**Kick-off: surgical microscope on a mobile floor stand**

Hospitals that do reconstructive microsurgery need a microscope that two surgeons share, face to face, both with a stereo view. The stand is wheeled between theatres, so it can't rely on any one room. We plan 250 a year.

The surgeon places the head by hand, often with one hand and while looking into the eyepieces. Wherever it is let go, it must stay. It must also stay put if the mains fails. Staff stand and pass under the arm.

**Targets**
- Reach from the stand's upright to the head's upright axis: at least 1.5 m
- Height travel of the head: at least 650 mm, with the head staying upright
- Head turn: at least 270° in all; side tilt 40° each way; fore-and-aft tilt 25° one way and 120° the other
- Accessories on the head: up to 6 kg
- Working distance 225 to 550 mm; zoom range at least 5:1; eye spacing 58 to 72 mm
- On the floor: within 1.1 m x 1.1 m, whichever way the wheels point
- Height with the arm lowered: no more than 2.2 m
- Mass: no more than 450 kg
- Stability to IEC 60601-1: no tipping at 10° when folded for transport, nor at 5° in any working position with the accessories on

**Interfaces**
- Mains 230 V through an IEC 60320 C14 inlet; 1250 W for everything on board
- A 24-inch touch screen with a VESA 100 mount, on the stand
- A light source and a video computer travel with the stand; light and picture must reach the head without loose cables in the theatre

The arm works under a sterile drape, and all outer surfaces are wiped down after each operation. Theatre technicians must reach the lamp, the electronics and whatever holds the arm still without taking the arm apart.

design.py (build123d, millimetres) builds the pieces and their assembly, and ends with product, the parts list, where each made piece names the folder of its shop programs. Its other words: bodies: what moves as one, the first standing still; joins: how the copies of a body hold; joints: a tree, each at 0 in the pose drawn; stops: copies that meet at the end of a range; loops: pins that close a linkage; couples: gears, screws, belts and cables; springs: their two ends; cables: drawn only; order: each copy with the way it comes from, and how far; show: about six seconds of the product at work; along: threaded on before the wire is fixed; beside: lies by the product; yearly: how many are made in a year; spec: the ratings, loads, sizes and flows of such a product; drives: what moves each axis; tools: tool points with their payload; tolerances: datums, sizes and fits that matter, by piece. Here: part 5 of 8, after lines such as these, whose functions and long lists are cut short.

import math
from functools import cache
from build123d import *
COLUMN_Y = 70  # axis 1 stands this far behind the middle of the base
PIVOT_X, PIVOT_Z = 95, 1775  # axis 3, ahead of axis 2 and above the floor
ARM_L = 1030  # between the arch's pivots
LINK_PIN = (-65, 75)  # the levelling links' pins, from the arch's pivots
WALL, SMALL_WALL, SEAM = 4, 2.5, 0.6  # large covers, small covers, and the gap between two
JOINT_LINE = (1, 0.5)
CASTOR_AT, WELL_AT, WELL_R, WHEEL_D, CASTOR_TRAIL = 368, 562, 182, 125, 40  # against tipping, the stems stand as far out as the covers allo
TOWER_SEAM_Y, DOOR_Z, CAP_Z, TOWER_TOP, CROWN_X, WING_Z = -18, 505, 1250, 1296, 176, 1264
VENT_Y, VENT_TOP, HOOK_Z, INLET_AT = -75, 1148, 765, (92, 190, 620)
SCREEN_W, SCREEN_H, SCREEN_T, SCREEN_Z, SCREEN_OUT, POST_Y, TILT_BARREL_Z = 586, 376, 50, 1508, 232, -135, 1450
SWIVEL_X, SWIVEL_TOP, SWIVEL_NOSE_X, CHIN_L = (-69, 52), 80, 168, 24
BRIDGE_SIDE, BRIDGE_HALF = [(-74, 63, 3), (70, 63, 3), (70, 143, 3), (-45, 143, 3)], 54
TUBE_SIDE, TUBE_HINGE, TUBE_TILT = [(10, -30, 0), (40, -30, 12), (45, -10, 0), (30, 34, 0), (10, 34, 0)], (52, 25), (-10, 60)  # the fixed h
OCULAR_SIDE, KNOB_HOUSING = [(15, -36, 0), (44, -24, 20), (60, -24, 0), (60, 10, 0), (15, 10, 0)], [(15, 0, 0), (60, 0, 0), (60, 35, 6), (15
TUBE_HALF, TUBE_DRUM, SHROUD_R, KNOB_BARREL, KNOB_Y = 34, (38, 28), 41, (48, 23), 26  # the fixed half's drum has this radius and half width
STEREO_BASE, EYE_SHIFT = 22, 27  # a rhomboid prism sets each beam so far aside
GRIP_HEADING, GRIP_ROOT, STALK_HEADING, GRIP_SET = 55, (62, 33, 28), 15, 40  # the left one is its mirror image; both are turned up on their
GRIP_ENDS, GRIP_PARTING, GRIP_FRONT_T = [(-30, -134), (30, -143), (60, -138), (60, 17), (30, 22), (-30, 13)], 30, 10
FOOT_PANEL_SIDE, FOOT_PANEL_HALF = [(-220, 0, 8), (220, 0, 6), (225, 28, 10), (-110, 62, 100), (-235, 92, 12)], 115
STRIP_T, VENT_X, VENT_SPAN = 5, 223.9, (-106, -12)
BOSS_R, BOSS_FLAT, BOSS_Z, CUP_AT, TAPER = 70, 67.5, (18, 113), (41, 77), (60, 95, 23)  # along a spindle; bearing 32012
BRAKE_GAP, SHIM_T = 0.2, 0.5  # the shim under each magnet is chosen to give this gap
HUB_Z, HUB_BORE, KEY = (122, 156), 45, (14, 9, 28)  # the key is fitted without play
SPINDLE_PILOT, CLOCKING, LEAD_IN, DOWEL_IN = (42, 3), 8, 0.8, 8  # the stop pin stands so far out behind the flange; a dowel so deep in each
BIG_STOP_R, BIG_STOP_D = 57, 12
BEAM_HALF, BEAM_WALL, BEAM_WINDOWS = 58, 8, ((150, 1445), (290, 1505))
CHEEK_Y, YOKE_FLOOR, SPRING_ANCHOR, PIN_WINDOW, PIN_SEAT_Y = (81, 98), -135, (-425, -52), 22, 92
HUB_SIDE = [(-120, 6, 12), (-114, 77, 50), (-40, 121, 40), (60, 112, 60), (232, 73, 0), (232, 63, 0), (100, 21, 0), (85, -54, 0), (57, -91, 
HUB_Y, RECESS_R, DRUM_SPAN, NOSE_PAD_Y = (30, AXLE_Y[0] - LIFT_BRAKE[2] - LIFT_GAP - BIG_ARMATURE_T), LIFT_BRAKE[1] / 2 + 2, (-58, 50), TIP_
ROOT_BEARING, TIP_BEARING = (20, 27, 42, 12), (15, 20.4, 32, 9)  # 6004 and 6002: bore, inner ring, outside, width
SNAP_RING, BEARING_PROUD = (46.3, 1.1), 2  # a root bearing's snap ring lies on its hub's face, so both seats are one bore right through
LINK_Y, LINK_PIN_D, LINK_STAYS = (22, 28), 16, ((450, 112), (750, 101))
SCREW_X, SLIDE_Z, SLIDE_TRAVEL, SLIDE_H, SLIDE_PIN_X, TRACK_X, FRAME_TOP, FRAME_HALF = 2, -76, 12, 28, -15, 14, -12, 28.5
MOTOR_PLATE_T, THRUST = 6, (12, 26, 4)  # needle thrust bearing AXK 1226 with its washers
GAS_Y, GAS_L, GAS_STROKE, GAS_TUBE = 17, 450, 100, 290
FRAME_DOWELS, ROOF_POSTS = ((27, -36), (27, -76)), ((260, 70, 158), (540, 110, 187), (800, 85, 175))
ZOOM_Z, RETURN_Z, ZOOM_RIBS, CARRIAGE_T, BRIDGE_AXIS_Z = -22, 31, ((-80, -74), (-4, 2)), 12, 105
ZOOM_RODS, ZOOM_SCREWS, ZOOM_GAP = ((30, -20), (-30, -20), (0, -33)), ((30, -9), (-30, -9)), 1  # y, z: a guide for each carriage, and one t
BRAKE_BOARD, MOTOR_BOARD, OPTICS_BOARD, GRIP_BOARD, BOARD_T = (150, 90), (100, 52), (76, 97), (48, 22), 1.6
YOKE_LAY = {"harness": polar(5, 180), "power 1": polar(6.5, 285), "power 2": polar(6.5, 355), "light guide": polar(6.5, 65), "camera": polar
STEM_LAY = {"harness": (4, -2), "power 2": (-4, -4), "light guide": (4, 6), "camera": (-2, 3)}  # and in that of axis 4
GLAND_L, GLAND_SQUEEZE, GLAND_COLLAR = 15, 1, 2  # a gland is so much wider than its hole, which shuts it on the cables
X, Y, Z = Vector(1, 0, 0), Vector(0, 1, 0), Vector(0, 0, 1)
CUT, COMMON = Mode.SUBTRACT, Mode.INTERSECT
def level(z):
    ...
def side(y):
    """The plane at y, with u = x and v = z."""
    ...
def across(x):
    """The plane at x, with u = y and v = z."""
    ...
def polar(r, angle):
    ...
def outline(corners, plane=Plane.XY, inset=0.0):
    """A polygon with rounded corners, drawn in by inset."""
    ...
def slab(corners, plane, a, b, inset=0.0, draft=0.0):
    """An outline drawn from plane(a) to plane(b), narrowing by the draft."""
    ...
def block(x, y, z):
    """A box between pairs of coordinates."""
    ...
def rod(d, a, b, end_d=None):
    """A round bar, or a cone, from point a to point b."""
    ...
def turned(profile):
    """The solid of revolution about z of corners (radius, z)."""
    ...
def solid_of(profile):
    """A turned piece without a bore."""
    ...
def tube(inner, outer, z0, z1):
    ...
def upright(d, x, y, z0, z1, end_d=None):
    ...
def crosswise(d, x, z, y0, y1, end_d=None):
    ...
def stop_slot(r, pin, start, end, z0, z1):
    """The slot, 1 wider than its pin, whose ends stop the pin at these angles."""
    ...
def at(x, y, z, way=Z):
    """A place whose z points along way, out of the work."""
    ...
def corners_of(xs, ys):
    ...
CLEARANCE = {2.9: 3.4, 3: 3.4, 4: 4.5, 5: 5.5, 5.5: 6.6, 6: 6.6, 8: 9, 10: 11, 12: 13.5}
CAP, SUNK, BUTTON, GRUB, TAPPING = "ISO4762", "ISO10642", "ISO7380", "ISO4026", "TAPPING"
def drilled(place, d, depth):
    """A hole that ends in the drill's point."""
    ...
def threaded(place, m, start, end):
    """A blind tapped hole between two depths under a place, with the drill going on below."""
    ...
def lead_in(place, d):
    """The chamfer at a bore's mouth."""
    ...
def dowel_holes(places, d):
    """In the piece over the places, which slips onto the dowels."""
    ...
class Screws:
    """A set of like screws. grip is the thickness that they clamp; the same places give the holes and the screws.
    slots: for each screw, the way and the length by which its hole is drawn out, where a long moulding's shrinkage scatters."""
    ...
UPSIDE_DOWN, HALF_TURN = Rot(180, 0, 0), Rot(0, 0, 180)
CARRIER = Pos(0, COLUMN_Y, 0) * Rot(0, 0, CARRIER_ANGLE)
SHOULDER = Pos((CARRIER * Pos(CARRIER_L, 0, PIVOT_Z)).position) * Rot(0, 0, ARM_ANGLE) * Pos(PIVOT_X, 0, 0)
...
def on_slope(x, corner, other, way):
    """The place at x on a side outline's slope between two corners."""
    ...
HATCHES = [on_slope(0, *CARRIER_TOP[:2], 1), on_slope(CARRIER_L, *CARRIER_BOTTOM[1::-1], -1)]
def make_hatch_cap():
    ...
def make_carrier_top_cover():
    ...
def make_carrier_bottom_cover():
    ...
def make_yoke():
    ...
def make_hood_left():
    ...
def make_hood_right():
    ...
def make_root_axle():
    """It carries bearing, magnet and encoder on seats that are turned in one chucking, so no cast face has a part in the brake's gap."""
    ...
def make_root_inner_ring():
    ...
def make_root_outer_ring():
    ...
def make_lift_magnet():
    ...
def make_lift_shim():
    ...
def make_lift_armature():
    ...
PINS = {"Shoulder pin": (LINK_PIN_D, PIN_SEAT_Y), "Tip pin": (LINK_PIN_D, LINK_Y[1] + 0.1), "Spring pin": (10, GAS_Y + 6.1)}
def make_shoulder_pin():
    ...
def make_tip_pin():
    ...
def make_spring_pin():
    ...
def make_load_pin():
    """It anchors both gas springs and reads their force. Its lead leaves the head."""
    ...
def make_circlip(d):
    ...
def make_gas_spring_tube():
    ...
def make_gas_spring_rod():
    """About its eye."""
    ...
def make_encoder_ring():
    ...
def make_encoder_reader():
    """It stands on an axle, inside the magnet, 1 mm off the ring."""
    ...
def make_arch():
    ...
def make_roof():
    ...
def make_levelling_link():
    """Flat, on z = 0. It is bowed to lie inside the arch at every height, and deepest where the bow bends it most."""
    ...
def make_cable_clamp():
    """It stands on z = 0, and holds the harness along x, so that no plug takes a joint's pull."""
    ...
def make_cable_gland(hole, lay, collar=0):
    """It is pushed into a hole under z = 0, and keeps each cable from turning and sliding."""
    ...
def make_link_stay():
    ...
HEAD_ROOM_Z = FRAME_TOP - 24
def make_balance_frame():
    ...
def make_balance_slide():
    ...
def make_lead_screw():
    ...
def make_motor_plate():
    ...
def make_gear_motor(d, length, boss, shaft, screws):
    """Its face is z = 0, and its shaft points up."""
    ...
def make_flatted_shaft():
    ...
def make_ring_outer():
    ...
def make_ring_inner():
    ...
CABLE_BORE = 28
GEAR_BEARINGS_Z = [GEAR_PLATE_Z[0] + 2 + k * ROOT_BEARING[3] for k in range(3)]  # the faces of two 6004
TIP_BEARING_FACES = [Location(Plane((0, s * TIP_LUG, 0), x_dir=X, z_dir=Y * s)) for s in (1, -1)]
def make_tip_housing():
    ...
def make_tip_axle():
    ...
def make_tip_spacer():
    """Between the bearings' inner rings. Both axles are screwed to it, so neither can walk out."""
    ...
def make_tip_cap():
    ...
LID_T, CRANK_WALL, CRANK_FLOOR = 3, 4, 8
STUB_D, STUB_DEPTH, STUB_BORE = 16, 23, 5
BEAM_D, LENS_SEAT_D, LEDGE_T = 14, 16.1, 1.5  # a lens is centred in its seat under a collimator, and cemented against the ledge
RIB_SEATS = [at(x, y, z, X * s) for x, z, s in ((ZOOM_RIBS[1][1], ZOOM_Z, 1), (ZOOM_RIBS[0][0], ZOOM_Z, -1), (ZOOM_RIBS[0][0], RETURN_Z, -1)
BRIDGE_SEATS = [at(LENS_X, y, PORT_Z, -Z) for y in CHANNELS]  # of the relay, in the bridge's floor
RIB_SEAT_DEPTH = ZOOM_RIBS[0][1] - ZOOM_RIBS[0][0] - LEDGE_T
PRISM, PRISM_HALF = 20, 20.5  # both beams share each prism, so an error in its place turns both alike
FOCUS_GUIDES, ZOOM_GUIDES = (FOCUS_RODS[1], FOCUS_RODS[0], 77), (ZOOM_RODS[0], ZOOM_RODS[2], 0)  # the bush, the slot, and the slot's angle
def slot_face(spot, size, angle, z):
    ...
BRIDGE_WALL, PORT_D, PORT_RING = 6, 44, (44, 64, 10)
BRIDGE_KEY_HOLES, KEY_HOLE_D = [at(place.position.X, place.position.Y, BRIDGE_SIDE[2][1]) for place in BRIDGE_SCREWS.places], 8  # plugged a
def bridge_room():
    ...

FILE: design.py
@cache
def bridge_body():
    with BuildPart() as bridge:
        add(slab(BRIDGE_SIDE, side, -BRIDGE_HALF, BRIDGE_HALF - LID_T))
        fillet(bridge.faces().sort_by(Axis.Y)[0].edges(), 2.5)
        add(bridge_room(), mode=CUT)
    return bridge.part


def make_bridge():
    with BuildPart() as bridge:
        add(bridge_body())
        add([seat * upright(d, 0, 0, 0, -depth) for seat in BRIDGE_SEATS for d, depth in ((BEAM_D, 7), (LENS_SEAT_D, RIB_SEAT_DEPTH))], mode=CUT)
        add([port * rod(16, (-7, y, 0), (1, y, 0)) for port in PORTS for y in CHANNELS], mode=CUT)
        add([place * upright(KEY_HOLE_D, 0, 0, 1, -10) for place in BRIDGE_KEY_HOLES] + BRIDGE_SCREWS.holes() + BRIDGE_LID_SCREWS.taps() + dowel_holes(BRIDGE_DOWELS, 4), mode=CUT)
        add([hole for port in PORTS for hole in PORT_RING_SCREWS.seen_from(port).taps()], mode=CUT)
    return bridge.part


def make_bridge_lid():
    with BuildPart() as lid:
        add(slab(BRIDGE_SIDE, side, BRIDGE_HALF - LID_T, BRIDGE_HALF))
        add(BRIDGE_LID_SCREWS.holes(), mode=CUT)
    return lid.part


def make_beam_splitter():
    """Cemented prisms. The top face turns the light down and back onto a half mirror, which sends one half to the front port; the lower face sends the other to the rear one.
    Each has two reflections here and four in the head, so neither view is a mirror image."""
    with BuildPart() as splitter:
        add(slab([(46, 92), (46, 120.4), (23, 130), (-22.3, 100.1), (-30.1, 78.4), (10, 87.3), (15, 92)], side, -PRISM_HALF, PRISM_HALF))
    return splitter.part


ALONG_X = Rot(0, 90, 0)


def make_port_ring():
    """About z."""
    with BuildPart() as ring:
        add(tube(PORT_RING[0], PORT_RING[1], 0, PORT_RING[2]))
        add(PORT_RING_SCREWS.seen_from(ALONG_X.inverse()).holes() + PORT_GRUB.seen_from(ALONG_X.inverse()).taps(11), mode=CUT)
    return ring.part


SPIGOT_HOLE = (PORT_GRUB.places[0] * Pos(0, 0, (PORT_D - PORT_RING[1]) / 2), 4.1, 2)
TUBE_LENS_X, TRUNNION_D, TRUNNION_BORE = 26, 20, 15.5
TRUNNION_GRUB = PRISM_HOUSING_SCREWS.places[0]
# In a tube a fixed mirror sends both beams up to the hinge, and a second one there sends them on. That one turns by half the hinge's angle:
# its pivot and the pin that drives it lie on one circle about the hinge.
MIRROR_ANGLE, MIRROR_ARM, MIRROR_T, MIRROR_HALF, MIRROR_PIN_D, HINGE_PIN = 35, 9, 2, 19.5, 4, (6, 10)  # how far the mirrors lean with the tube level; that circle's radius
PIVOT_ANGLE = 180 - MIRROR_ANGLE + sum(TUBE_TILT) / 4
DRIVE_ANGLE = 180 - 2 * MIRROR_ANGLE - PIVOT_ANGLE
MIRROR_PIVOT, MIRROR_DRIVE = (Pos(u, 0, v) for u, v in (polar(MIRROR_ARM, a) for a in (PIVOT_ANGLE, DRIVE_ANGLE)))  # from the hinge
LEANING = Rot(0, MIRROR_ANGLE, 0)  # x stands square on both mirrors
MIRROR = HINGE * MIRROR_PIVOT * LEANING
MIRROR_FACE, MIRROR_SPAN = -MIRROR_ARM * math.cos(math.radians(PIVOT_ANGLE + MIRROR_ANGLE)), (-19, 15)  # from its pivot
FIXED_MIRROR, FIXED_MIRROR_L = Pos(TUBE_HINGE[0] + TUBE_HINGE[1] / math.tan(math.radians(2 * MIRROR_ANGLE)), 0, 0) * LEANING, 18
TUBE_ROOM_HALF, TUBE_WAY_L, FORK_PLAY = 23.5, 55, 0.3
FRICTION_RING = (31.4, 38.2, 1.7)  # the groove of an O-ring in each flank of the drum: it brakes the hinge and keeps dust out
DRUM_FACES = [HINGE * at(0, s * TUBE_DRUM[1], 0, Y * s) for s in (1, -1)]


def tube_room():
    """The mirrors' pocket, whose front wall carries the fixed one, and the window that the beams sweep."""
    wall, _, middle = ((HINGE * LEANING).inverse() * FIXED_MIRROR).position
    across_room = (-TUBE_ROOM_HALF, TUBE_ROOM_HALF)
    return HINGE * (LEANING * block((-15, wall + MIRROR_T), across_room, (middle - FIXED_MIRROR_L / 2 - 0.5, 45)) + Rot(0, -TUBE_TILT[0], 0) * block((0, 45), across_room, (-8.5, 25)))


@cache
def tube_body():
    r, half = TUBE_DRUM
    with BuildPart() as body:
        add(slab(TUBE_SIDE, side, -half, half))
        fillet([e for e in body.edges() if abs((e @ 0.5).Y) > half - 0.1 and (e @ 0.5).X > 10.1 and (e @ 0.5).Z < -10], 4)
        add([crosswise(2 * r, *TUBE_HINGE, -half, half), rod(PORT_D - 0.04, (0.5, 0, 0), (10, 0, 0))])
        add([tube_room(), *[face * tube(*FRICTION_RING[:2], -FRICTION_RING[2], 0) for face in DRUM_FACES]], mode=CUT)
        add(HINGE * Rot(90, 0, 0) * stop_slot(MIRROR_ARM, MIRROR_PIN_D, *[DRIVE_ANGLE + end for end in TUBE_TILT], -half, 1 - TUBE_ROOM_HALF), mode=CUT)
    return body.part


def make_binocular_body():
    """The fixed half of a tube, with the tube lenses and the mirrors."""
    with BuildPart() as body:
        add(tube_body())
        add([rod(d, (0, y, 0), (x, y, 0)) for y in CHANNELS for d, x in ((LENS_SEAT_D, TUBE_LENS_X), (BEAM_D, TUBE_WAY_L))] + [drilled(*SPIGOT_HOLE)], mode=CUT)
        add([HINGE * crosswise(HINGE_PIN[0] + 0.03, 0, 0, -30, 30), MIRROR * crosswise(MIRROR_PIN_D - 0.02, 0, 0, -30, 30)], mode=CUT)
    return body.part


CARRIER_HALF, CARRIER_CHEEK_T, MIRROR_BACK = TUBE_ROOM_HALF - 0.3, 3.4, round(MIRROR_FACE - MIRROR_T, 1)
MIRROR_CARRIER_SIDE = [(MIRROR_BACK, MIRROR_SPAN[0], 0), (MIRROR_BACK, MIRROR_SPAN[1], 0), (MIRROR_BACK - 3, MIRROR_SPAN[1], 0), (-4, 3, 3), (-4, -3, 3), (MIRROR_BACK - 3, MIRROR_SPAN[0], 0)]
MIRROR_LEVER = [(MIRROR_BACK, -5, 2), (2 * MIRROR_ARM + 4.5, -5, 4), (2 * MIRROR_ARM + 4.5, 5, 4), (MIRROR_BACK, 5, 2)]
LEVER_OUTLINE = [MIRROR_CARRIER_SIDE[0], *MIRROR_LEVER, *MIRROR_CARRIER_SIDE[1:]]
LEVER_SLOT = ((2 * MIRROR_FACE, 0), (6, MIRROR_PIN_D + 0.03), 0)


def make_mirror_carrier():
    """About its pivot. The lever on its flank has a slot for the drive pin."""
    with BuildPart() as carrier:
        add([slab(MIRROR_CARRIER_SIDE, side, -CARRIER_HALF, CARRIER_HALF), slab(LEVER_OUTLINE, side, CARRIER_HALF - CARRIER_CHEEK_T, CARRIER_HALF)])
        add(crosswise(MIRROR_PIN_D + 0.03, 0, 0, -30, 30), mode=CUT)
        extrude(side(CARRIER_HALF) * slot_face(*LEVER_SLOT, 0), amount=CARRIER_CHEEK_T, dir=-Y, mode=CUT)
    return carrier.part


def make_mirror(length):
    """Its coated face is x = 0."""
    with BuildPart() as glass:
        add(block((0, MIRROR_T), (-MIRROR_HALF, MIRROR_HALF), (-length / 2, length / 2)))
    return glass.part


def make_friction_ring():
    """As it is squeezed, by a fifth."""
    inner, outer, depth = FRICTION_RING
    with BuildPart() as ring:
        add(turned([(r, z, 0.9) for r, z in ((inner / 2 + 0.3, -depth), (outer / 2 - 0.3, -depth), (outer / 2 - 0.3, FORK_PLAY), (inner / 2 + 0.3, FORK_PLAY))]))
    return ring.part


# Eye spacing: the knobs turn a spindle with a right-hand and a left-hand thread. Each nut swings one prism housing, by the pin in the ear of its cover.
EYE_STOP_R, EYE_STOP_D, EYE_PIN_L, EAR_ANGLE, EAR_R = 19, 3, 10, 120, 3.5
EYE_STOPS = [[180 - EAR_ANGLE + swing for swing in EYE_RANGE], [EAR_ANGLE - swing for swing in EYE_RANGE[::-1]]]
NUT_AT, *NUT_RANGE = (CHANNELS[1] + polar(EYE_STOP_R, EAR_ANGLE - swing)[0] for swing in (EYE_SWING, *EYE_RANGE))
SPACING_M, SPACING_HALF, SPACING_AXLE, NUT_T, NUT_SLOT = 8, 22, (4, 70), 7, (5.5, EYE_STOP_D + 0.05)
NUT_PLAN = [(-6, -6.5, 1), (9, -6.5, 1), (9, 6.5, 1), (-6, 6.5, 1)]
FORK_HALF = TUBE_DRUM[1] + FORK_PLAY


def ocular_room():
    """All that opens to the rear: the fork round the drum, and the nuts' pocket."""
    r, (x, z) = TUBE_DRUM[0] + 0.4, KNOB_BARREL
    fork = slab([(-50, -r), (r, -r, r - 0.01), (r, r, r - 0.01), (-50, r)], side, -FORK_HALF, FORK_HALF)
    lips = [block((-50, end), (-FORK_HALF, FORK_HALF), (0, s * 50)) for end, s in ((-3, 1), (2, -1))]
    return [fork, *lips, block((20, x + NUT_PLAN[1][0] + 0.3), (-SPACING_HALF - 0.3, SPACING_HALF + 0.3), (z + NUT_PLAN[0][1] - 0.3, z + NUT_PLAN[2][1] + 0.3))]


@cache
def ocular_casting():
    with BuildPart() as body:
        add([crosswise(2 * SHROUD_R, 0, 0, -TUBE_HALF, TUBE_HALF), slab(OCULAR_SIDE, side, -TUBE_HALF, TUBE_HALF)])
        fillet([e for e in body.edges() if abs((e @ 0.5).Y) > TUBE_HALF - 0.1 and (e @ 0.5).X < TUBE_END - 0.1], 4)
        add(slab(KNOB_HOUSING, side, -KNOB_Y, KNOB_Y))
        add(ocular_room(), mode=CUT)
    return body.part


def make_ocular_body():
    """The swinging half of a tube, about its hinge. Its shroud covers the drum's window at every angle."""
    with BuildPart() as body:
        add(ocular_casting())
        for seat, angles in zip(TRUNNIONS, EYE_STOPS):
            add([seat * upright(TRUNNION_D, 0, 0, -TRUNNION_L - 0.5, 0), seat * upright(TRUNNION_BORE, 0, 0, -30, 0), lead_in(seat, TRUNNION_D), seat * stop_slot(EYE_STOP_R, EYE_STOP_D, *angles, -3.2, 0)], mode=CUT)
        add([drilled(TRUNNION_GRUB * Pos(0, 0, 10), CLEARANCE[4], 10), threaded(TRUNNION_GRUB, 4, 0, PRISM_HOUSING_SCREWS.length + 1.5)], mode=CUT)
        add([crosswise(HINGE_PIN[0] - 0.02, 0, 0, -40, 40), MIRROR_DRIVE * crosswise(MIRROR_PIN_D - 0.02, 0, 0, 0, 40), crosswise(SPACING_AXLE[0] + 0.03, *KNOB_BARREL, -KNOB_Y, KNOB_Y)], mode=CUT)
    return body.part


SPACING_RELIEF = (6.4, 1.5)  # diameter and half width, between the two threads
SPACING_END = [(SPACING_RELIEF[0] / 2, SPACING_RELIEF[1]), (SPACING_M / 2, SPACING_RELIEF[1]), (SPACING_M / 2, SPACING_HALF - 0.7), (SPACING_M / 2 - 0.7, SPACING_HALF)]


def make_spacing_spindle():
    """M8, right-hand above z = 0 and left-hand below. Its axle is pressed through it when it lies in the pocket."""
    r = SPACING_AXLE[0] / 2 - 0.01
    with BuildPart() as spindle:
        add(turned([(r, -SPACING_HALF), *[(u, -v) for u, v in reversed(SPACING_END)], *SPACING_END, (r, SPACING_HALF)]))
    return spindle.part


def make_spacing_nut():
    with BuildPart() as nut:
        add(slab(NUT_PLAN, level, -NUT_T / 2, NUT_T / 2))
        add([upright(SPACING_M, 0, 0, -NUT_T, NUT_T), block((NUT_SLOT[0], 10), (-7, 7), (-NUT_SLOT[1] / 2, NUT_SLOT[1] / 2))], mode=CUT)  # M8
    return nut.part


def make_right_hand_nut():
    return make_spacing_nut()


def make_left_hand_nut():
    return make_spacing_nut()


SOCKET_D, HOUSING_R, RHOMBOID = 30, (10.8, 21), 17  # 30 mm eyepiece socket; the housing's radii about beam and eyepiece
TRUNNION_GROOVES = [(17.8, PRISM_HOUSING_SCREWS.places[0].position.X - TUBE_END - 2.1, 4.2), (17.6, -4.5, 2)]  # diameter, start, width: for the screw, and for the O-ring
EYE_STOP_PINS = [Pos(*polar(EYE_STOP_R, s * EAR_ANGLE), COVER_Z[1] - EYE_PIN_L) for s in (-1, 1)]  # in the left and the right cover


def egg(radii, z):
    """The outline round two circles, one on the beam and one on the eyepiece."""
    lean = math.degrees(math.acos((radii[0] - radii[1]) / EYE_SHIFT))
    near, far = ([Vector(x + u, v, z) for u, v in (polar(r, a) for a in (lean, tip, -lean))] for x, r, tip in zip((0, EYE_SHIFT), radii, (180, 0)))
    return Face(Wire([Edge.make_three_point_arc(*near), Edge.make_line(near[2], far[2]), Edge.make_three_point_arc(*far[::-1]), Edge.make_line(far[0], near[0])]))


def cover_outline(s, z):
    with BuildSketch() as cover:
        add(egg(HOUSING_R, 0))
        with Locations(polar(EYE_STOP_R / 2, s * EAR_ANGLE)):
            SlotCenterToCenter(EYE_STOP_R, 2 * EAR_R, rotation=s * EAR_ANGLE)
        fillet(cover.vertices().sort_by_distance((*polar(HOUSING_R[0], s * EAR_ANGLE), 0))[:2], EAR_R)
    return Pos(0, 0, z) * cover.face()


def prism_cover(s):
    """It closes the housing's pocket, and swings in the tube on its hollow trunnion; an O-ring brakes it."""
    r = TRUNNION_D / 2 - 0.015
    with BuildPart() as cover:
        extrude(cover_outline(s, COVER_Z[0]), amount=COVER_Z[1] - COVER_Z[0], dir=Z)
        add(solid_of([(r - 0.5, -TRUNNION_L), (r, 0.5 - TRUNNION_L), (r, COVER_Z[0])]))
        add([tube(d, TRUNNION_D + 1, z, z + width) for d, z, width in TRUNNION_GROOVES], mode=CUT)
        add([upright(TRUNNION_BORE, 0, 0, -TRUNNION_L, COVER_Z[1]), EYE_STOP_PINS[s > 0] * upright(EYE_STOP_D - 0.02, 0, 0, 0, EYE_PIN_L + 1), *PRISM_COVER_SCREWS.holes()], mode=CUT)
    return cover.part


def make_prism_cover():
    return prism_cover(1)


def make_left_prism_cover():
    return prism_cover(-1)


def prism_pocket(z):
    return egg((PRISM_DEPTH / 2, PRISM_DEPTH / 2), z)

def make_prism_housing():
    socket = at(EYE_SHIFT, 0, EYE_Z)
    with BuildPart() as housing:
        extrude(egg(HOUSING_R, COVER_Z[1]), amount=EYE_Z - COVER_Z[1], dir=Z)
        extrude(prism_pocket(COVER_Z[1]), amount=PRISM_DEPTH, dir=Z, mode=CUT)
        add([socket * upright(SOCKET_D, 0, 0, -SOCKET_DEPTH, 0), lead_in(socket, SOCKET_D), upright(RHOMBOID, EYE_SHIFT, 0, COVER_Z[1], EYE_Z)], mode=CUT)
        add([*PRISM_COVER_SCREWS.taps(), EYEPIECE_GRUB.places[0] * upright(3, 0, 0, 1, -6.5)], mode=CUT)  # M3
    return housing.part


def make_rhomboid_prism():
    """Its mirrors stand at 45 degrees. It is cemented under a collimator, with the beam on the eyepiece's axis."""
    r, top = RHOMBOID / 2, COVER_Z[1] + PRISM_DEPTH
    with BuildPart() as prism:
        extrude(egg((r, r), top), amount=RHOMBOID, dir=-Z)
        add(slab([(-r, top - RHOMBOID), (EYE_SHIFT - r, top - RHOMBOID), (EYE_SHIFT + r, top), (r, top)], side, -r - 1, r + 1), mode=COMMON)
    return prism.part


def make_o_ring():
    """As it is squeezed, in its groove."""
    d, z, width = TRUNNION_GROOVES[1]
    with BuildPart() as ring:
        add(turned([(d / 2, z + 0.15, 0.55), (TRUNNION_D / 2, z + 0.15, 0.55), (TRUNNION_D / 2, z + width - 0.15, 0.55), (d / 2, z + width - 0.15, 0.55)]))
    return ring.part


def make_eyepiece():
    """About z, from its shoulder. The barrel slides in by hand."""
    r = SOCKET_D / 2 - 0.015
    barrel = [(0, -20), (r - 0.4, -20), (r, -19.5), (r, -9), (14.5, -9), (14.5, -5), (r, -5), (r, 0)]
    with BuildPart() as eyepiece:
        add(turned([*barrel, (19, 0), (19, 4), (20.5, 4), (20.5, 22), (18, 22), (18, 26), (20, 28), (20, 42, 2), (15, 42), (13, 34), (0, 34)]))
        add([Rot(0, 0, a) * block((19.5, 22), (-1, 1), (6, 20)) for a in range(0, 360, 20)], mode=CUT)
    return eyepiece.part


# ---------------------------------------------------------------- grips
ARM_HALF, STALK_D, STALK_IN, WING_KNOB_X = 14, 12, 8, GRIP_ARM_START + 14
STUB_PROFILE = [(STUB_D / 2 - 0.8, -STUB_DEPTH), (STUB_D / 2 - 0.02, 0.8 - STUB_DEPTH), (STUB_D / 2 - 0.02, GRIP_ARM_START + 23.5), (STUB_D / 2 - 0.5, GRIP_ARM_START + 24)]
NOTCH_D, NOTCH_DEPTH = 4.1, 2
NOTCHES = [at(*polar(STUB_D / 2, a), WING_KNOB_X, (*polar(1, a), 0)) for a in range(0, 360, 60)]  # the wing knob's tip stands in one of them
DIMPLE_D, DIMPLES = 6.1, [at(*polar(STUB_D / 2, a), STUB_GRUB_X, (*polar(1, a), 0)) for a in (GRIP_SET - 90, 90 - GRIP_SET)]  # one serves on the right, one on the left


def make_grip_stub():
    with BuildPart() as stub:
        add(solid_of(STUB_PROFILE))
        add([upright(STUB_BORE, 0, 0, -30, 60), *[drilled(place, d, NOTCH_DEPTH) for d, places in ((NOTCH_D, NOTCHES), (DIMPLE_D, DIMPLES)) for place in places]], mode=CUT)
    return stub.part


def arm_joint_line(length):
    width, depth = JOINT_LINE
    return Solid.extrude(ARM_END * outline([(-4, -width / 2), (19, -width / 2), (19, width / 2), (-4, width / 2)], side(depth - 13)), -Y * length)


def grip_arm_body():
    """A straight bar whose end turns toward the stalk."""
    end = lambda x, y, r: (*tuple((ARM_END * Pos(x, y, 0)).position)[:2], r)
    x = GRIP_ARM_START
    plan = [(x, -15, 7), (x + 40, -15, 20), (x + 56, -10, 20), end(0, -13, 12), end(18, -13, 7), end(18, 14, 7), end(-18, 14, 14), (x + 112, 10, 30), (x + 56, 10, 20), (x + 40, 15, 20), (x, 15, 7)]
    with BuildPart() as arm:
        add(slab(plan, level, -ARM_HALF, ARM_HALF))
        fillet([e for e in arm.edges() if abs((e @ 0.5).Z) > ARM_HALF - 0.1], 5)
        add(block((x + 25, x + GRIP_ARM_L - 5), (-3, 20), (-3, 3)), mode=CUT)  # the cable's groove
        add(arm_joint_line(20), mode=CUT)
    return arm.part


def make_grip_arm():
    with BuildPart() as arm:
        add(grip_arm_body())
        add([drilled(at(GRIP_ARM_START, 0, 0, -X), STUB_D, 26), drilled(ARM_END * at(18, 0, 0, X), STALK_D, 18 + STALK_IN)], mode=CUT)
        add([upright(6, WING_KNOB_X, 0, -15, 15), ARM_END * upright(5, 8, 0, -15, 15)], mode=CUT)  # M6 and M5 right through: one arm serves both sides
    return arm.part


def make_wing_knob():
    with BuildPart() as knob:
        add([upright(4, 0, 0, -12, -9), upright(6, 0, 0, -9, 0), upright(16, 0, 0, 0, 16, 13), slab([(-8, 6, 0), (8, 6, 0), (24, 16, 5), (22, 28, 5), (0, 20, 10), (-22, 28, 5), (-24, 16, 5)], side, -3.5, 3.5)])
    return knob.part


STALK_END = STALK_OUT + 8 + STALK_PLATE_X[1]
STALK_OUTSIDE = [(5.5, 1), (5.98, 1.5), (5.98, STALK_OUT - 1), (6.02, STALK_OUT), (6.02, STALK_END - 0.3), (5.72, STALK_END)]


def make_stalk():
    with BuildPart() as stalk:
        add(turned([(3.5, STALK_OUTSIDE[0][1]), *STALK_OUTSIDE, (3.5, STALK_END)]))  # knurled where it sits in the grip
        add(rod(5, (-7, 0, 8), (7, 0, 8)), mode=CUT)
    return stalk.part


def make_stalk_plate():
    """Welded to the stalk, and screwed between grip and front: it takes the hand's twist and pull"""
    with BuildPart() as plate:
        add(slab([(-9, 9, 8.9), (-9, -9, 6), (-5, -STALK_LEVER - 5, 4), (5, -STALK_LEVER - 5, 4), (9, -9, 6), (9, 9, 8.9)], across, *STALK_PLATE_X))
        add([rod(STALK_D + 0.1, (0, 0, 0), (30, 0, 0)), *STALK_SCREW.holes()], mode=CUT)
    return plate.part


GRIP_WELLS = Screws(TAPPING, GRIP_SCREWS.m, GRIP_SCREWS.length, SMALL_WALL, STALK_SCREW.places + GRIP_SCREWS.places)
BRAKE_BUTTONS = [at(x, 0, z, (-1, 0, rise)) for x, z, rise in ((-8, -31, 0.6), (-13.4, -41, 0.33))]
FRONT_X = GRIP_PARTING + GRIP_FRONT_T
BLUE_KEYS, YELLOW_KEYS = [at(FRONT_X, y, 9, X) for y in (-7, 7)], [at(FRONT_X, y, -58, X) for y in (-6, 6)]
JOYSTICK, ROCKERS = at(FRONT_X, 0, -6, X), [at(FRONT_X, y, -36, X) for y in (-7, 7)]


STALK_CORE = rod(STALK_D - 1.2, (-8, 0, 0), (18, 0, 0), STALK_D - 0.4)


def grip_shell():
    with BuildPart() as grip:
        add(with_wells(grip_skin(), grip_skin(SMALL_WALL), GRIP_WELLS, 45))
        add([rod(17, (-8, 0, 0), (6, 0, 0), 19), rod(19, (6, 0, 0), (18, 0, 0), 17)])  # the stalk's boss
        web = [(0, -1), (18, -0.7), (18, 0.7), (0, 1)]
        add([rib & grip_skin(SMALL_WALL / 2) for rib in (slab(web, side, -22, 22), slab(web, level, -11, 24))])  # ribs tie it to the shell
        add(STALK_CORE, mode=CUT)
    return grip.part


def make_grip():
    with BuildPart() as grip:
        add(grip_shell())
        add([place * upright(7, 0, 0, -8, 3) for place in BRAKE_BUTTONS] + [rod(STALK_D, (-8, 0, 0), (18, 0, 0))], mode=CUT)
    return grip.part


def make_grip_front():
    with BuildPart() as front:
        add(grip_front_skin())
        add(grip_front_skin(SMALL_WALL), mode=CUT)
        add([rod(6, (screws.places[0] * Pos(0, 0, -screws.grip)).position, (FRONT_X - 1, 0, screws.places[0].position.Z), 6.6) for screws in (STALK_SCREW, GRIP_SCREWS)])
        board_screws = GRIP_BOARD_SCREWS.seen_from(GRIP_BOARD_AT)
        add([place * upright(5.8, 0, 0, -BOARD_T, -BOARD_T - 10, 6.2) for place in board_screws.places])
        add([place * upright(7, 0, 0, -4, 1) for place in [*BLUE_KEYS, *YELLOW_KEYS, *ROCKERS, JOYSTICK]] + STALK_SCREW.pilots() + GRIP_SCREWS.pilots() + board_screws.pilots(), mode=CUT)
    return front.part


def make_switch(top, barb=SMALL_WALL + 0.05):
    """A sealed switch that snaps into a 7 mm hole; top is the outline of what stands out."""
    with BuildPart() as switch:
        add(turned([(0, -7), (3.2, -7), (3.85, -barb), (3.48, -barb), (3.48, 0), *top, (0, top[-1][1])]))
    return switch.part


BRAKE_BUTTON = [(3.48, 1), (5, 1), (5, 5), (3.8, 5), (3.8, 9, 1.5)]
KEY_CAP, JOYSTICK_CAP, ROCKER_CAP = [(4.8, 0), (4.8, 4, 1.5)], [(9, 0), (8, 4), (3, 5), (4.5, 9, 1)], [(5.5, 0), (5.5, 4), (3, 5), (2.2, 13, 1)]
HEAD_KNOB_CAPS = [[(17, 0), (17, 8), (15, 10), (15, 22, 2)], [(8, 0), (8, 14), (11, 14), (11, 36, 2)]]


# ---------------------------------------------------------------- foot panel
TREAD_X, TREAD_HALF = (-70, 205), 75


def on_foot_panel(x, y):
    """A place on its top."""
    corners = FOOT_PANEL_SIDE[2:4] if x > FOOT_PANEL_SIDE[3][0] else FOOT_PANEL_SIDE[3:]
    return on_slope(x, *corners[::-1], 1) * Pos(0, y, 0)


FOOT_KEYS = [(on_foot_panel(x, y), 28, 10) for x, y in corners_of((-200, 190), (-95, 95))] + [(on_foot_panel(-165, 0), 34, 40)]  # place, diameter, height


def make_foot_panel():
    """Toe and heel tip its two rockers, for focus and zoom."""
    half = (TREAD_X[1] - TREAD_X[0]) / 2
    rocker = slab([(-half, -1), (half, -1), (half, 8, 3), (10, 12, 8), (0, 20, 4), (-10, 12, 8), (-half, 8, 3)], side, 2 - TREAD_HALF / 2, TREAD_HALF / 2 - 2)
    with BuildPart() as panel:
        add(slab(FOOT_PANEL_SIDE, side, -FOOT_PANEL_HALF, FOOT_PANEL_HALF))
        fillet([e for e in panel.edges() if abs((e @ 0.5).Y) > FOOT_PANEL_HALF - 0.1], 5)
        add([on_foot_panel(sum(TREAD_X) / 2, s * TREAD_HALF / 2) * rocker for s in (1, -1)])
        add([place * turned([(0, -1), (d / 2, -1), (d / 2 - 2, height, 5), (0, height)]) for place, d, height in FOOT_KEYS])
    return panel.part


# ---------------------------------------------------------------- where the copies stand
FLOOR = Rot(0, 0, 90)  # the stand is drawn with its front toward -y, and stands with it toward +x
ORIGIN, ACROSS_Y = Pos(), Rot(90, 0, 0)  # the latter turns z to -y
SEATS = [CARRIER * boss for boss in BOSSES]
BIG_MAGNETS = [seat * Pos(0, 0, BOSS_Z[1]) for seat in SEATS]
BIG_ARMATURES = [spindle * ON_HUB for spindle in SPINDLES]
ROOT_AXLES, ROOT_FACES = [SHOULDER * axle for axle in AXLES], [ARCH * face for face in HUB_FACES]
TAPERS = [Pos(0, 0, CUP_AT[0]) * UPSIDE_DOWN, Pos(0, 0, CUP_AT[1])]
WHEELS = [castor * Pos(CASTOR_TRAIL, 0, AXLE_Z) * ACROSS_Y for castor in CASTORS]
BOARDS = [SHOULDER * YOKE_BOARD, SWIVEL * CRANK_BOARD, HEAD * HEAD_BOARD]
GAS_SIDES = [GAS * Pos(0, 0, s * GAS_Y) for s in (1, -1)]
PIN_PLACES = [("Shoulder pin", SHOULDER * Pos(LINK_PIN[0], 0, LINK_PIN[1]) * ACROSS_Y), ("Tip pin", TIP * Pos(LINK_PIN[0], 0, LINK_PIN[1]) * ACROSS_Y),
              ("Spring pin", SHOULDER * Pos(SPRING_ANCHOR[0], 0, SPRING_ANCHOR[1]) * ACROSS_Y), ("Spring pin", ARCH * Pos(SLIDE_PIN_X, 0, SLIDE_Z) * ACROSS_Y)]
CLIP_PLACES = [place * flip * Pos(0, 0, PINS[name][1] + 0.05) for name, place in PIN_PLACES for flip in (ORIGIN, UPSIDE_DOWN)]
LINK_PLACES = [LINKS * Pos(0, y, 0) * ACROSS_Y for y in (LINK_Y[1], -LINK_Y[0])]
ROOT_SEATS = [face * Pos(0, 0, BEARING_PROUD - ROOT_BEARING[3]) for face in ROOT_FACES]
TIP_SEATS = [TIP * face * Pos(0, 0, -TIP_BEARING[3]) for face in TIP_BEARING_FACES]
DOWELS = [ARCH * Location(Plane((x, s * HUB_Y[1], z), z_dir=Y * -s)) for s in (1, -1) for x, z in FRAME_DOWELS]
HARNESS_CLAMPS = [*[CARRIER * Location(Plane((220, s * BEAM_HALF, 1464), x_dir=(1, 0, -0.26), z_dir=Y * s)) for s in (1, -1)],
                  *[ARCH * on_slope(15, *HUB_SIDE[2:4], 1) * Pos(0, s * sum(HUB_Y) / 2, 0) for s in (1, -1)]]
YOKE_GLAND, STEM_GLAND = SHOULDER * Pos(-PIVOT_X, 0, YOKE_FLOOR), SWIVEL * Pos(0, 0, SWIVEL_TOP + GLAND_L)  # one hangs by its collar, the other stands on the swivel housing
FOCUS = HEAD * Pos(0, 0, FOCUS_Z - CARRIAGE_T / 2)
ZOOMS = [HEAD * Pos(ZOOM_X, 0, 0) * turn * Location(across(ZOOM_GAP / 2)) for turn in (ORIGIN, HALF_TURN)]
GUIDE_BUSHES = [FOCUS * Pos(*FOCUS_GUIDES[0], 0), *[zoom * at(*ZOOM_GUIDES[0], CARRIAGE_T, -Z) for zoom in ZOOMS]]
RIB_LENSES = [HEAD * seat * Pos(0, 0, -RIB_SEAT_DEPTH) for seat in RIB_SEATS + BRIDGE_SEATS]
TIP_AXLES = [seat * Pos(0, 0, TIP_BEARING[3]) for seat in TIP_SEATS]
SPINDLE_AXES, MIRRORS = [ocular * SPACING_AXIS for ocular in OCULARS], [port * MIRROR for port in TUBES]
SPACING_KNOBS = [axis * at(0, 0, s * (KNOB_Y + 0.2), Z * s) for axis in SPINDLE_AXES for s in (1, -1)]
DRIVE_PINS, EAR_PINS = [ocular * MIRROR_DRIVE * at(0, TUBE_HALF, 0, -Y) for ocular in OCULARS], [eye * pin for eye, pin in zip(EYES, 2 * EYE_STOP_PINS)]
WING_KNOBS = [clamp * at(WING_KNOB_X, 0, NOTCH_DEPTH - STUB_D / 2 - 12, -Z) for clamp in CLAMPS]
HOOK_NUTS = [at(x, HOOK_PATH[0][1], HOOK_Z, X * s) for x, s in ((-VENT_X, -1), (STRIP_T - VENT_X, 1))]
SMALL_JOINTS = (("tip", "swivel"), ("swivel", "crank"), ("crank", "head"))  # the fixed and the turning body of axes 4 to 6
JOINT_DOWELS = [*[SWIVEL * place for place in STEM_DOWELS + LINK_DOWELS + TILT_DOWELS], *[SIDE_AXIS * place for place in SHAFT_DOWELS + SIDE_PLATE_DOWELS + GEAR_PLATE_DOWELS]]
GEAR_BEARINGS = [SIDE_AXIS * Pos(0, 0, z) for z in GEAR_BEARINGS_Z[:2]]
FIXED, TURNING = [(a, f) for (a, b), f in zip(SMALL_JOINTS, FIXED_SIDES)], [(b, f) for (a, b), f in zip(SMALL_JOINTS, TURNING_SIDES)]


def on(body, *frames):
    return [(body, frame) for frame in frames]


STAND, BOTH_WAYS = on("stand", ORIGIN), on("stand", ORIGIN, HALF_TURN)
FITTED = {  # each set of screws, and the body and frame of each of its uses
    "Foot bolt": (FOOT_BOLTS, STAND), "Counterweight bolt": (BALLAST_BOLTS, STAND),
    "Side cover screw": (SIDE_COVER_SCREWS, BOTH_WAYS), "Middle cover screw": (MIDDLE_COVER_SCREWS, BOTH_WAYS), "Skirt screw": (SKIRT_SCREWS, STAND),
    "Shelf screw": (SHELF_SCREWS, on("stand", *SHELVES)), "Vent screw": (VENT_SCREWS, on("stand", *SHELVES)), "Fan screw": (FAN_SCREWS, on("stand", *FAN_AT)),
    "Supply screw": (SUPPLY_SCREWS, on("stand", SHELVES[0])), "Unit screw": (UNIT_SCREWS, on("stand", *SHELVES[1:])), "Earth screw": (EARTH_SCREW, STAND),
    "Brake board screw": (BRAKE_BOARD_SCREWS, on("stand", SHELVES[0] * BRAKE_BOARD_AT)), "Lower panel screw": (LOWER_PANEL_SCREWS, STAND), "Upper panel screw": (UPPER_PANEL_SCREWS, STAND),
    "Rear panel screw": (REAR_PANEL_SCREWS, STAND), "Inlet screw": (INLET_SCREWS, STAND), "Rail screw": (RAIL_SCREWS, on("stand", *RAIL_FEET)), "Post screw": (POST_SCREWS, STAND),
    "Tower cap screw": (CAP_SCREWS, STAND), "Collar bolt": (COLLAR_BOLTS, STAND), "Mount screw": (MOUNT_SCREW, on("stand", Pos(0, POST_Y, 0))), "VESA screw": (VESA_SCREWS, on("screen", SCREEN)),
    "Spindle bolt": (SPINDLE_BOLTS, list(zip(("stand", "shoulder"), SPINDLES))), "Large magnet screw": (BIG_MAGNET_SCREWS, on("carrier", *BIG_MAGNETS)),
    "Large armature screw": (BIG_ARMATURE_SCREWS, list(zip(("stand", "shoulder"), BIG_ARMATURES))),
    "Top cover screw": (CARRIER_TOP_SCREWS, on("carrier", CARRIER)), "Bottom cover screw": (CARRIER_BOTTOM_SCREWS, on("carrier", CARRIER)),
    "Axle screw": (AXLE_SCREWS, on("shoulder", *ROOT_AXLES)), "Reader screw": (READER_SCREWS, on("shoulder", ROOT_AXLES[1])),
    "Lift magnet screw": (LIFT_MAGNET_SCREWS, on("shoulder", *ROOT_AXLES)), "Lift armature screw": (LIFT_ARMATURE_SCREWS, on("arch", *ROOT_FACES)),
    "Left hood screw": (HOOD_SCREWS[0], on("shoulder", SHOULDER)), "Right hood screw": (HOOD_SCREWS[1], on("shoulder", SHOULDER)),
    "Motor board screw": (MOTOR_BOARD_SCREWS, list(zip(("shoulder", "crank"), BOARDS))), "Encoder ring screw": (RING_SCREWS, on("arch", ROOT_FACES[1])),
    "Frame screw": (FRAME_SCREWS, on("arch", ARCH)), "Motor plate screw": (MOTOR_PLATE_SCREWS, on("arch", ARCH)), "Lift motor screw": (LIFT_MOTOR_SCREWS, on("arch", ARCH * LIFT_MOTOR)),
    "Lead screw grub": (LEAD_SCREW_GRUB, on("lift screw", ARCH)), "Roof screw": (ROOF_SCREWS, on("arch", ARCH)), "Stay screw": (STAY_SCREWS, on("links", LINKS)),
    "Outer ring screw": (OUTER_RING_SCREWS, FIXED), "Inner ring screw": (INNER_RING_SCREWS, TURNING), "Small armature screw": (SMALL_ARMATURE_SCREWS, TURNING[::2]),
    "Small magnet screw": (SMALL_MAGNET_SCREWS, FIXED[::2]), "Plate screw": (PLATE_SCREWS, FIXED[::2]), "Encoder screw": (ENCODER_SCREWS, FIXED[2:]),

    "Balance motor screw": (BALANCE_MOTOR_SCREWS, on("crank", TILT_AXIS * BALANCE_MOTOR)), "Driver grub": (DRIVER_GRUB, on("tilt driver", TILT_AXIS)),
    "Side magnet screw": (SIDE_MAGNET_SCREWS, on("swivel", *[SIDE_AXIS * magnet for magnet in SIDE_MAGNETS])),
    "Side armature screw": (SIDE_ARMATURE_SCREWS, on("crank", *[SIDE_AXIS * armature for armature in SIDE_ARMATURES])),
    "Side plate screw": (SIDE_PLATE_SCREWS, FIXED[1:2]), "Gear plate screw": (GEAR_PLATE_SCREWS, FIXED[1:2]), "Side reader screw": (SIDE_READER_SCREWS, FIXED[1:2]),
    "Side motor screw": (SIDE_MOTOR_SCREWS, on("swivel", SIDE_AXIS * SIDE_MOTOR_AT)), "Shaft grub": (SHAFT_GRUB, TURNING[1:2]), "Gear grub": (GEAR_GRUB, TURNING[1:2]),
    "Pinion grub": (PINION_GRUB, on("side pinion", SIDE_AXIS * SIDE_PINION)),
    "Tip cap screw": (TIP_CAP_SCREWS, on("tip", TIP)), "Stem screw": (STEM_SCREWS, on("swivel", SWIVEL)), "Neck screw": (NECK_SCREWS, on("swivel", SWIVEL, SWIVEL * HALF_TURN)),
    "Swivel nose screw": (SWIVEL_NOSE_SCREWS, on("swivel", SWIVEL)), "Crank bolt": (CRANK_BOLTS, on("crank", SWIVEL)), "Tilt bolt": (TILT_BOLTS, on("crank", SWIVEL)),
    "Crank lid screw": (LID_SCREWS, on("crank", SWIVEL)), "Tilt nose screw": (TILT_NOSE_SCREWS, on("crank", HEAD)),
    "Right shell screw": (SHELL_SCREWS[0], on("head", HEAD)), "Left shell screw": (SHELL_SCREWS[1], on("head", HEAD)), "Front shell screw": (SHELL_SCREWS[2], on("head", HEAD)),
    "Objective screw": (OBJECTIVE_SCREWS, on("head", HEAD)),
    "Illuminator screw": (ILLUMINATOR_SCREWS, on("head", HEAD)), "Camera screw": (CAMERA_SCREWS, on("head", HEAD)), "Lens motor grub": (LENS_MOTOR_GRUBS, on("head", HEAD)),
    "Bridge screw": (BRIDGE_SCREWS, on("head", HEAD)), "Bridge lid screw": (BRIDGE_LID_SCREWS, on("head", HEAD)), "Port ring screw": (PORT_RING_SCREWS, on("head", *TUBES)),
    "Port grub": (PORT_GRUB, on("head", *TUBES)), "Prism housing screw": (PRISM_HOUSING_SCREWS, list(zip(OCULAR_BODIES, OCULARS))), "Stalk grub": (STALK_GRUBS, on("head", *STALKS)),
    "Grip screw": (GRIP_SCREWS, on("head", *GRIPS)), "Grip board screw": (GRIP_BOARD_SCREWS, on("head", *[grip * GRIP_BOARD_AT for grip in GRIPS])),
    "Optics board screw": (OPTICS_BOARD_SCREWS, on("head", BOARDS[2])), "Stub grub": (STUB_GRUBS, on("head", HEAD)), "Stalk screw": (STALK_SCREW, on("head", *GRIPS)),
    "Prism cover screw": (PRISM_COVER_SCREWS, list(zip(EYE_BODIES, EYES))), "Eyepiece grub": (EYEPIECE_GRUB, list(zip(EYE_BODIES, EYES))),
    "Far motor grub": (FAR_MOTOR_GRUB, on("head", HEAD)), "Tip axle screw": (TIP_AXLE_SCREW, on("arch", *TIP_AXLES)),
}


def fitted(name):
    screws, uses = FITTED[name]
    return screws.placed(*[FLOOR * frame for body, frame in uses])


def spacer_places(name):
    screws, uses = FITTED[name]
    return [frame * place * Pos(0, 0, -screws.grip) for body, frame in uses for place in screws.places]


def each(places, piece):
    return [FLOOR * place * piece for place in places]


def under(frames, *places):
    return [frame * place for frame in frames for place in places]


if __name__ == "__main__":
    assembly = Compound(children=[
        FLOOR * ORIGIN * make_base(),  # Base-1
        *each(BALLAST_PLACES, make_counterweight()),  # Counterweight
        FLOOR * ORIGIN * make_skirt(),  # Skirt-1
        *each([place * UPSIDE_DOWN for place in SKIRT_SCREWS.places], make_ring(*SKIRT_WASHER)),  # Skirt washer
        *each([ORIGIN, HALF_TURN], make_base_side_cover()),  # Base side cover
        *each([ORIGIN, HALF_TURN], make_base_middle_cover()),  # Base middle cover
        *each(CASTORS, make_castor_stem()),  # Castor stem
        *each(CASTORS, make_castor_hood()),  # Castor hood
        *each(WHEELS, make_castor_wheels()),  # Castor wheels
        *each(under(WHEELS, ORIGIN, UPSIDE_DOWN), make_castor_cap()),  # Castor cap
        *each(CASTORS[2:], make_castor_pedal()),  # Castor pedal
        FLOOR * ORIGIN * make_column_tube(),  # Column tube-1
        FLOOR * ORIGIN * make_column_foot(),  # Column foot-1
        FLOOR * ORIGIN * make_column_head(),  # Column head-1
        *each(SHELVES, make_shelf()),  # Shelf
        *each([at(0, COLUMN_FRONT, z, -Y) for z in CABLE_HOLES_Z], make_grommet(*COLUMN_WAY)),  # Column grommet
        *each(under(SHELVES, Pos(*SHELF_CABLE_WAY, 0)), make_grommet(*SHELF_WAY)),  # Shelf grommet
        FLOOR * Pos(0, SCREEN_CABLE_Y, TOWER_TOP) * make_grommet(*CAP_WAY),  # Cable clamp-1
        *each([ORIGIN, Pos(STRIP_T - 2 * VENT_X, 0, 0)], make_vent_strip()),  # Vent strip
        *each(FAN_AT, make_fan_frame()),  # Fan frame
        *each(FAN_AT, make_fan_rotor()),  # Fan rotor
        FLOOR * SHELVES[0] * make_power_supply(),  # Power supply-1
        FLOOR * SHELVES[1] * make_computer(),  # Computer-1
        FLOOR * SHELVES[2] * make_light_source(),  # Light source-1
        FLOOR * SHELVES[0] * BRAKE_BOARD_AT * make_brake_board(),  # Brake board-1
        *each(BOARDS[:2], make_motor_board()),  # Motor board
        FLOOR * BOARDS[2] * make_optics_board(),  # Optics board-1
        *each(under(GRIPS, GRIP_BOARD_AT), make_grip_board()),  # Grip board
        *each(spacer_places("Brake board screw") + spacer_places("Motor board screw") + spacer_places("Optics board screw"), make_ring(3.2, 6, SPACER_H)),  # Board spacer
        FLOOR * ORIGIN * make_cable_hook(),  # Cable hook-1
        *each(HOOK_NUTS, make_nut()),  # Hook nut
        FLOOR * ORIGIN * make_lower_panel(),  # Lower panel-1
        FLOOR * ORIGIN * make_upper_panel(),  # Upper panel-1
        FLOOR * ORIGIN * make_rear_panel(),  # Rear panel-1
        FLOOR * INLET * make_mains_inlet(),  # Mains inlet-1
        FLOOR * INLET * make_mains_plug(),  # Mains plug-1
        FLOOR * CONNECTORS * make_connector_panel(),  # Connector panel-1
        FLOOR * EARTH * make_ring(5.3, 10, LOCK_WASHER_T),  # Earth lock washer-1
        FLOOR * EARTH * Pos(0, 0, LOCK_WASHER_T) * make_earth_lug(),  # Earth lug-1
        FLOOR * ORIGIN * make_tower_cap(),  # Tower cap-1
        FLOOR * ORIGIN * make_rail(),  # Rail-1
        *each(RAIL_FEET, make_rail_foot()),  # Rail foot
        FLOOR * Pos(0, POST_Y, 0) * make_screen_post(),  # Screen post-1
        FLOOR * Pos(0, POST_Y, 0) * make_mount_socket(),  # Mount socket-1
        FLOOR * Pos(0, POST_Y, 0) * MOUNT_STOP * make_ring(0, 5, 16),  # Mount stop pin-1
        FLOOR * SCREEN * make_mount_knuckle(),  # Mount knuckle-1
        FLOOR * SCREEN * make_mount_bracket(),  # Mount bracket-1
        FLOOR * SCREEN * make_screen(),  # Screen-1
        FLOOR * SCREEN * make_screen_glass(),  # Screen glass-1
        FLOOR * Pos(0, COLUMN_Y, 0) * make_collar(),  # Collar-1
        *each(under(COLLAR_DOWELS, Pos(0, 0, -DOWEL_IN)), make_ring(0, 8, 2 * DOWEL_IN)),  # Collar dowel
        *each(SPINDLES, make_spindle()),  # Spindle
        *each(under(SPINDLES, KEY_AT), make_key()),  # Key
        *each(under(SPINDLES, Pos(BIG_STOP_R, 0, -CLOCKING)), make_ring(0, BIG_STOP_D, 24 + CLOCKING)),  # Large stop pin
        *each(under(SPINDLES, *TAPERS), make_bearing_cone()),  # Bearing cone
        *each(under(SEATS, *TAPERS), make_bearing_cup()),  # Bearing cup
        *each(under(SPINDLES, Pos(0, 0, NUT_Z)), make_lock_nut()),  # Lock nut
        *each(SPINDLES, make_brake_hub()),  # Brake hub
        *each(under(SPINDLES, Pos(0, 0, HUB_Z[1] + 0.05)), make_circlip(HUB_BORE)),  # Hub circlip
        *each(BIG_MAGNETS, make_big_magnet()),  # Large magnet
        *each(BIG_MAGNETS, make_large_shim()),  # Large shim
        *each(BIG_ARMATURES, make_big_armature()),  # Large armature
        FLOOR * CARRIER * make_carrier(),  # Carrier-1
        FLOOR * CARRIER * make_carrier_top_cover(),  # Carrier top cover-1
        FLOOR * CARRIER * make_carrier_bottom_cover(),  # Carrier bottom cover-1
        *each(under([CARRIER], *HATCHES), make_hatch_cap()),  # Hatch cap
        FLOOR * SHOULDER * make_yoke(),  # Yoke-1
        FLOOR * SHOULDER * make_hood_left(),  # Left hood-1
        FLOOR * SHOULDER * make_hood_right(),  # Right hood-1
        *each(ROOT_AXLES, make_root_axle()),  # Root axle
        *each(under(ROOT_SEATS, Pos(0, 0, ROOT_BEARING[3])), make_ring(ROOT_BEARING[0] + 0.05, 26, SHIM_T)),  # Bearing shim
        *each(ROOT_AXLES, make_lift_magnet()),  # Lift magnet
        *each(ROOT_AXLES, make_lift_shim()),  # Lift shim
        *each(ROOT_FACES, make_lift_armature()),  # Lift armature
        *each(ROOT_SEATS, make_root_inner_ring()),  # Root bearing inner ring
        *each(ROOT_SEATS, make_root_outer_ring()),  # Root bearing outer ring
        FLOOR * ROOT_AXLES[1] * make_encoder_reader(),  # Encoder reader-1
        FLOOR * ROOT_FACES[1] * make_encoder_ring(),  # Encoder ring-1
        FLOOR * PIN_PLACES[0][1] * make_shoulder_pin(),  # Shoulder pin-1
        FLOOR * PIN_PLACES[1][1] * make_tip_pin(),  # Tip pin-1
        FLOOR * PIN_PLACES[2][1] * make_load_pin(),  # Load pin-1
        FLOOR * PIN_PLACES[3][1] * make_spring_pin(),  # Spring pin-1
        *each(CLIP_PLACES[:4], make_circlip(LINK_PIN_D)),  # Link circlip
        *each(CLIP_PLACES[5:], make_circlip(10)),  # Spring circlip
        *each(GAS_SIDES, make_gas_spring_tube()),  # Gas spring tube
        *each(under(GAS_SIDES, Pos(GAS_LINE.length, 0, 0)), make_gas_spring_rod()),  # Gas spring rod
        FLOOR * ARCH * make_arch(),  # Arch-1
        FLOOR * ARCH * make_roof(),  # Arch roof-1
        *each(HARNESS_CLAMPS, make_cable_clamp()),  # Harness clamp
        FLOOR * YOKE_GLAND * make_cable_gland(SPINDLE_BORE, YOKE_LAY, GLAND_COLLAR),  # Yoke cable gland-1
        FLOOR * STEM_GLAND * make_cable_gland(CABLE_BORE, STEM_LAY),  # Stem cable gland-1
        *each(LINK_PLACES, make_levelling_link()),  # Levelling link
        *each(under(LINK_PLACES, ORIGIN, Pos(ARM_L, 0, 0)), make_ring(LINK_PIN_D + 0.03, 20, LINK_Y[1] - LINK_Y[0])),  # Link bush
        *each([LINKS * Pos(x, 0, z) * ACROSS_Y for x, z in LINK_STAYS], make_link_stay()),  # Link stay
        FLOOR * ARCH * make_balance_frame(),  # Balance frame-1
        *each(DOWELS, make_ring(0, 10, 28)),  # Frame dowel
        FLOOR * ARCH * Pos(0, 0, SLIDE_Z) * make_balance_slide(),  # Balance slide-1
        FLOOR * ARCH * Pos(SCREW_X, 0, 0) * make_lead_screw(),  # Lead screw-1
        *each([ARCH * Pos(SCREW_X, 0, z) for z in (HEAD_ROOM_Z, FRAME_TOP - THRUST[2])], make_ring(*THRUST)),  # Thrust bearing
        FLOOR * ARCH * make_motor_plate(),  # Motor plate-1
        FLOOR * ARCH * LIFT_MOTOR * make_gear_motor(36, 96.5, 22, 8, LIFT_MOTOR_SCREWS),  # Lift motor-1
        FLOOR * ARCH * LIFT_MOTOR * make_flatted_shaft(),  # Lift motor shaft-1
        FLOOR * TIP * make_tip_housing(),  # Tip housing-1
        FLOOR * TIP * make_tip_cap(),  # Tip cap-1
        *each(TIP_AXLES, make_tip_axle()),  # Tip axle
        FLOOR * TIP * ACROSS_Y * make_tip_spacer(),  # Tip spacer-1
        *each(TIP_SEATS, make_ring(TIP_BEARING[0], TIP_BEARING[1], TIP_BEARING[3])),  # Tip bearing inner ring
        *each(TIP_SEATS, make_ring(TIP_BEARING[1] + 0.1, *TIP_BEARING[2:])),  # Tip bearing outer ring
        *each(FIXED_SIDES, make_ring_outer()),  # Roller ring outer
        *each(TURNING_SIDES, make_ring_inner()),  # Roller ring inner
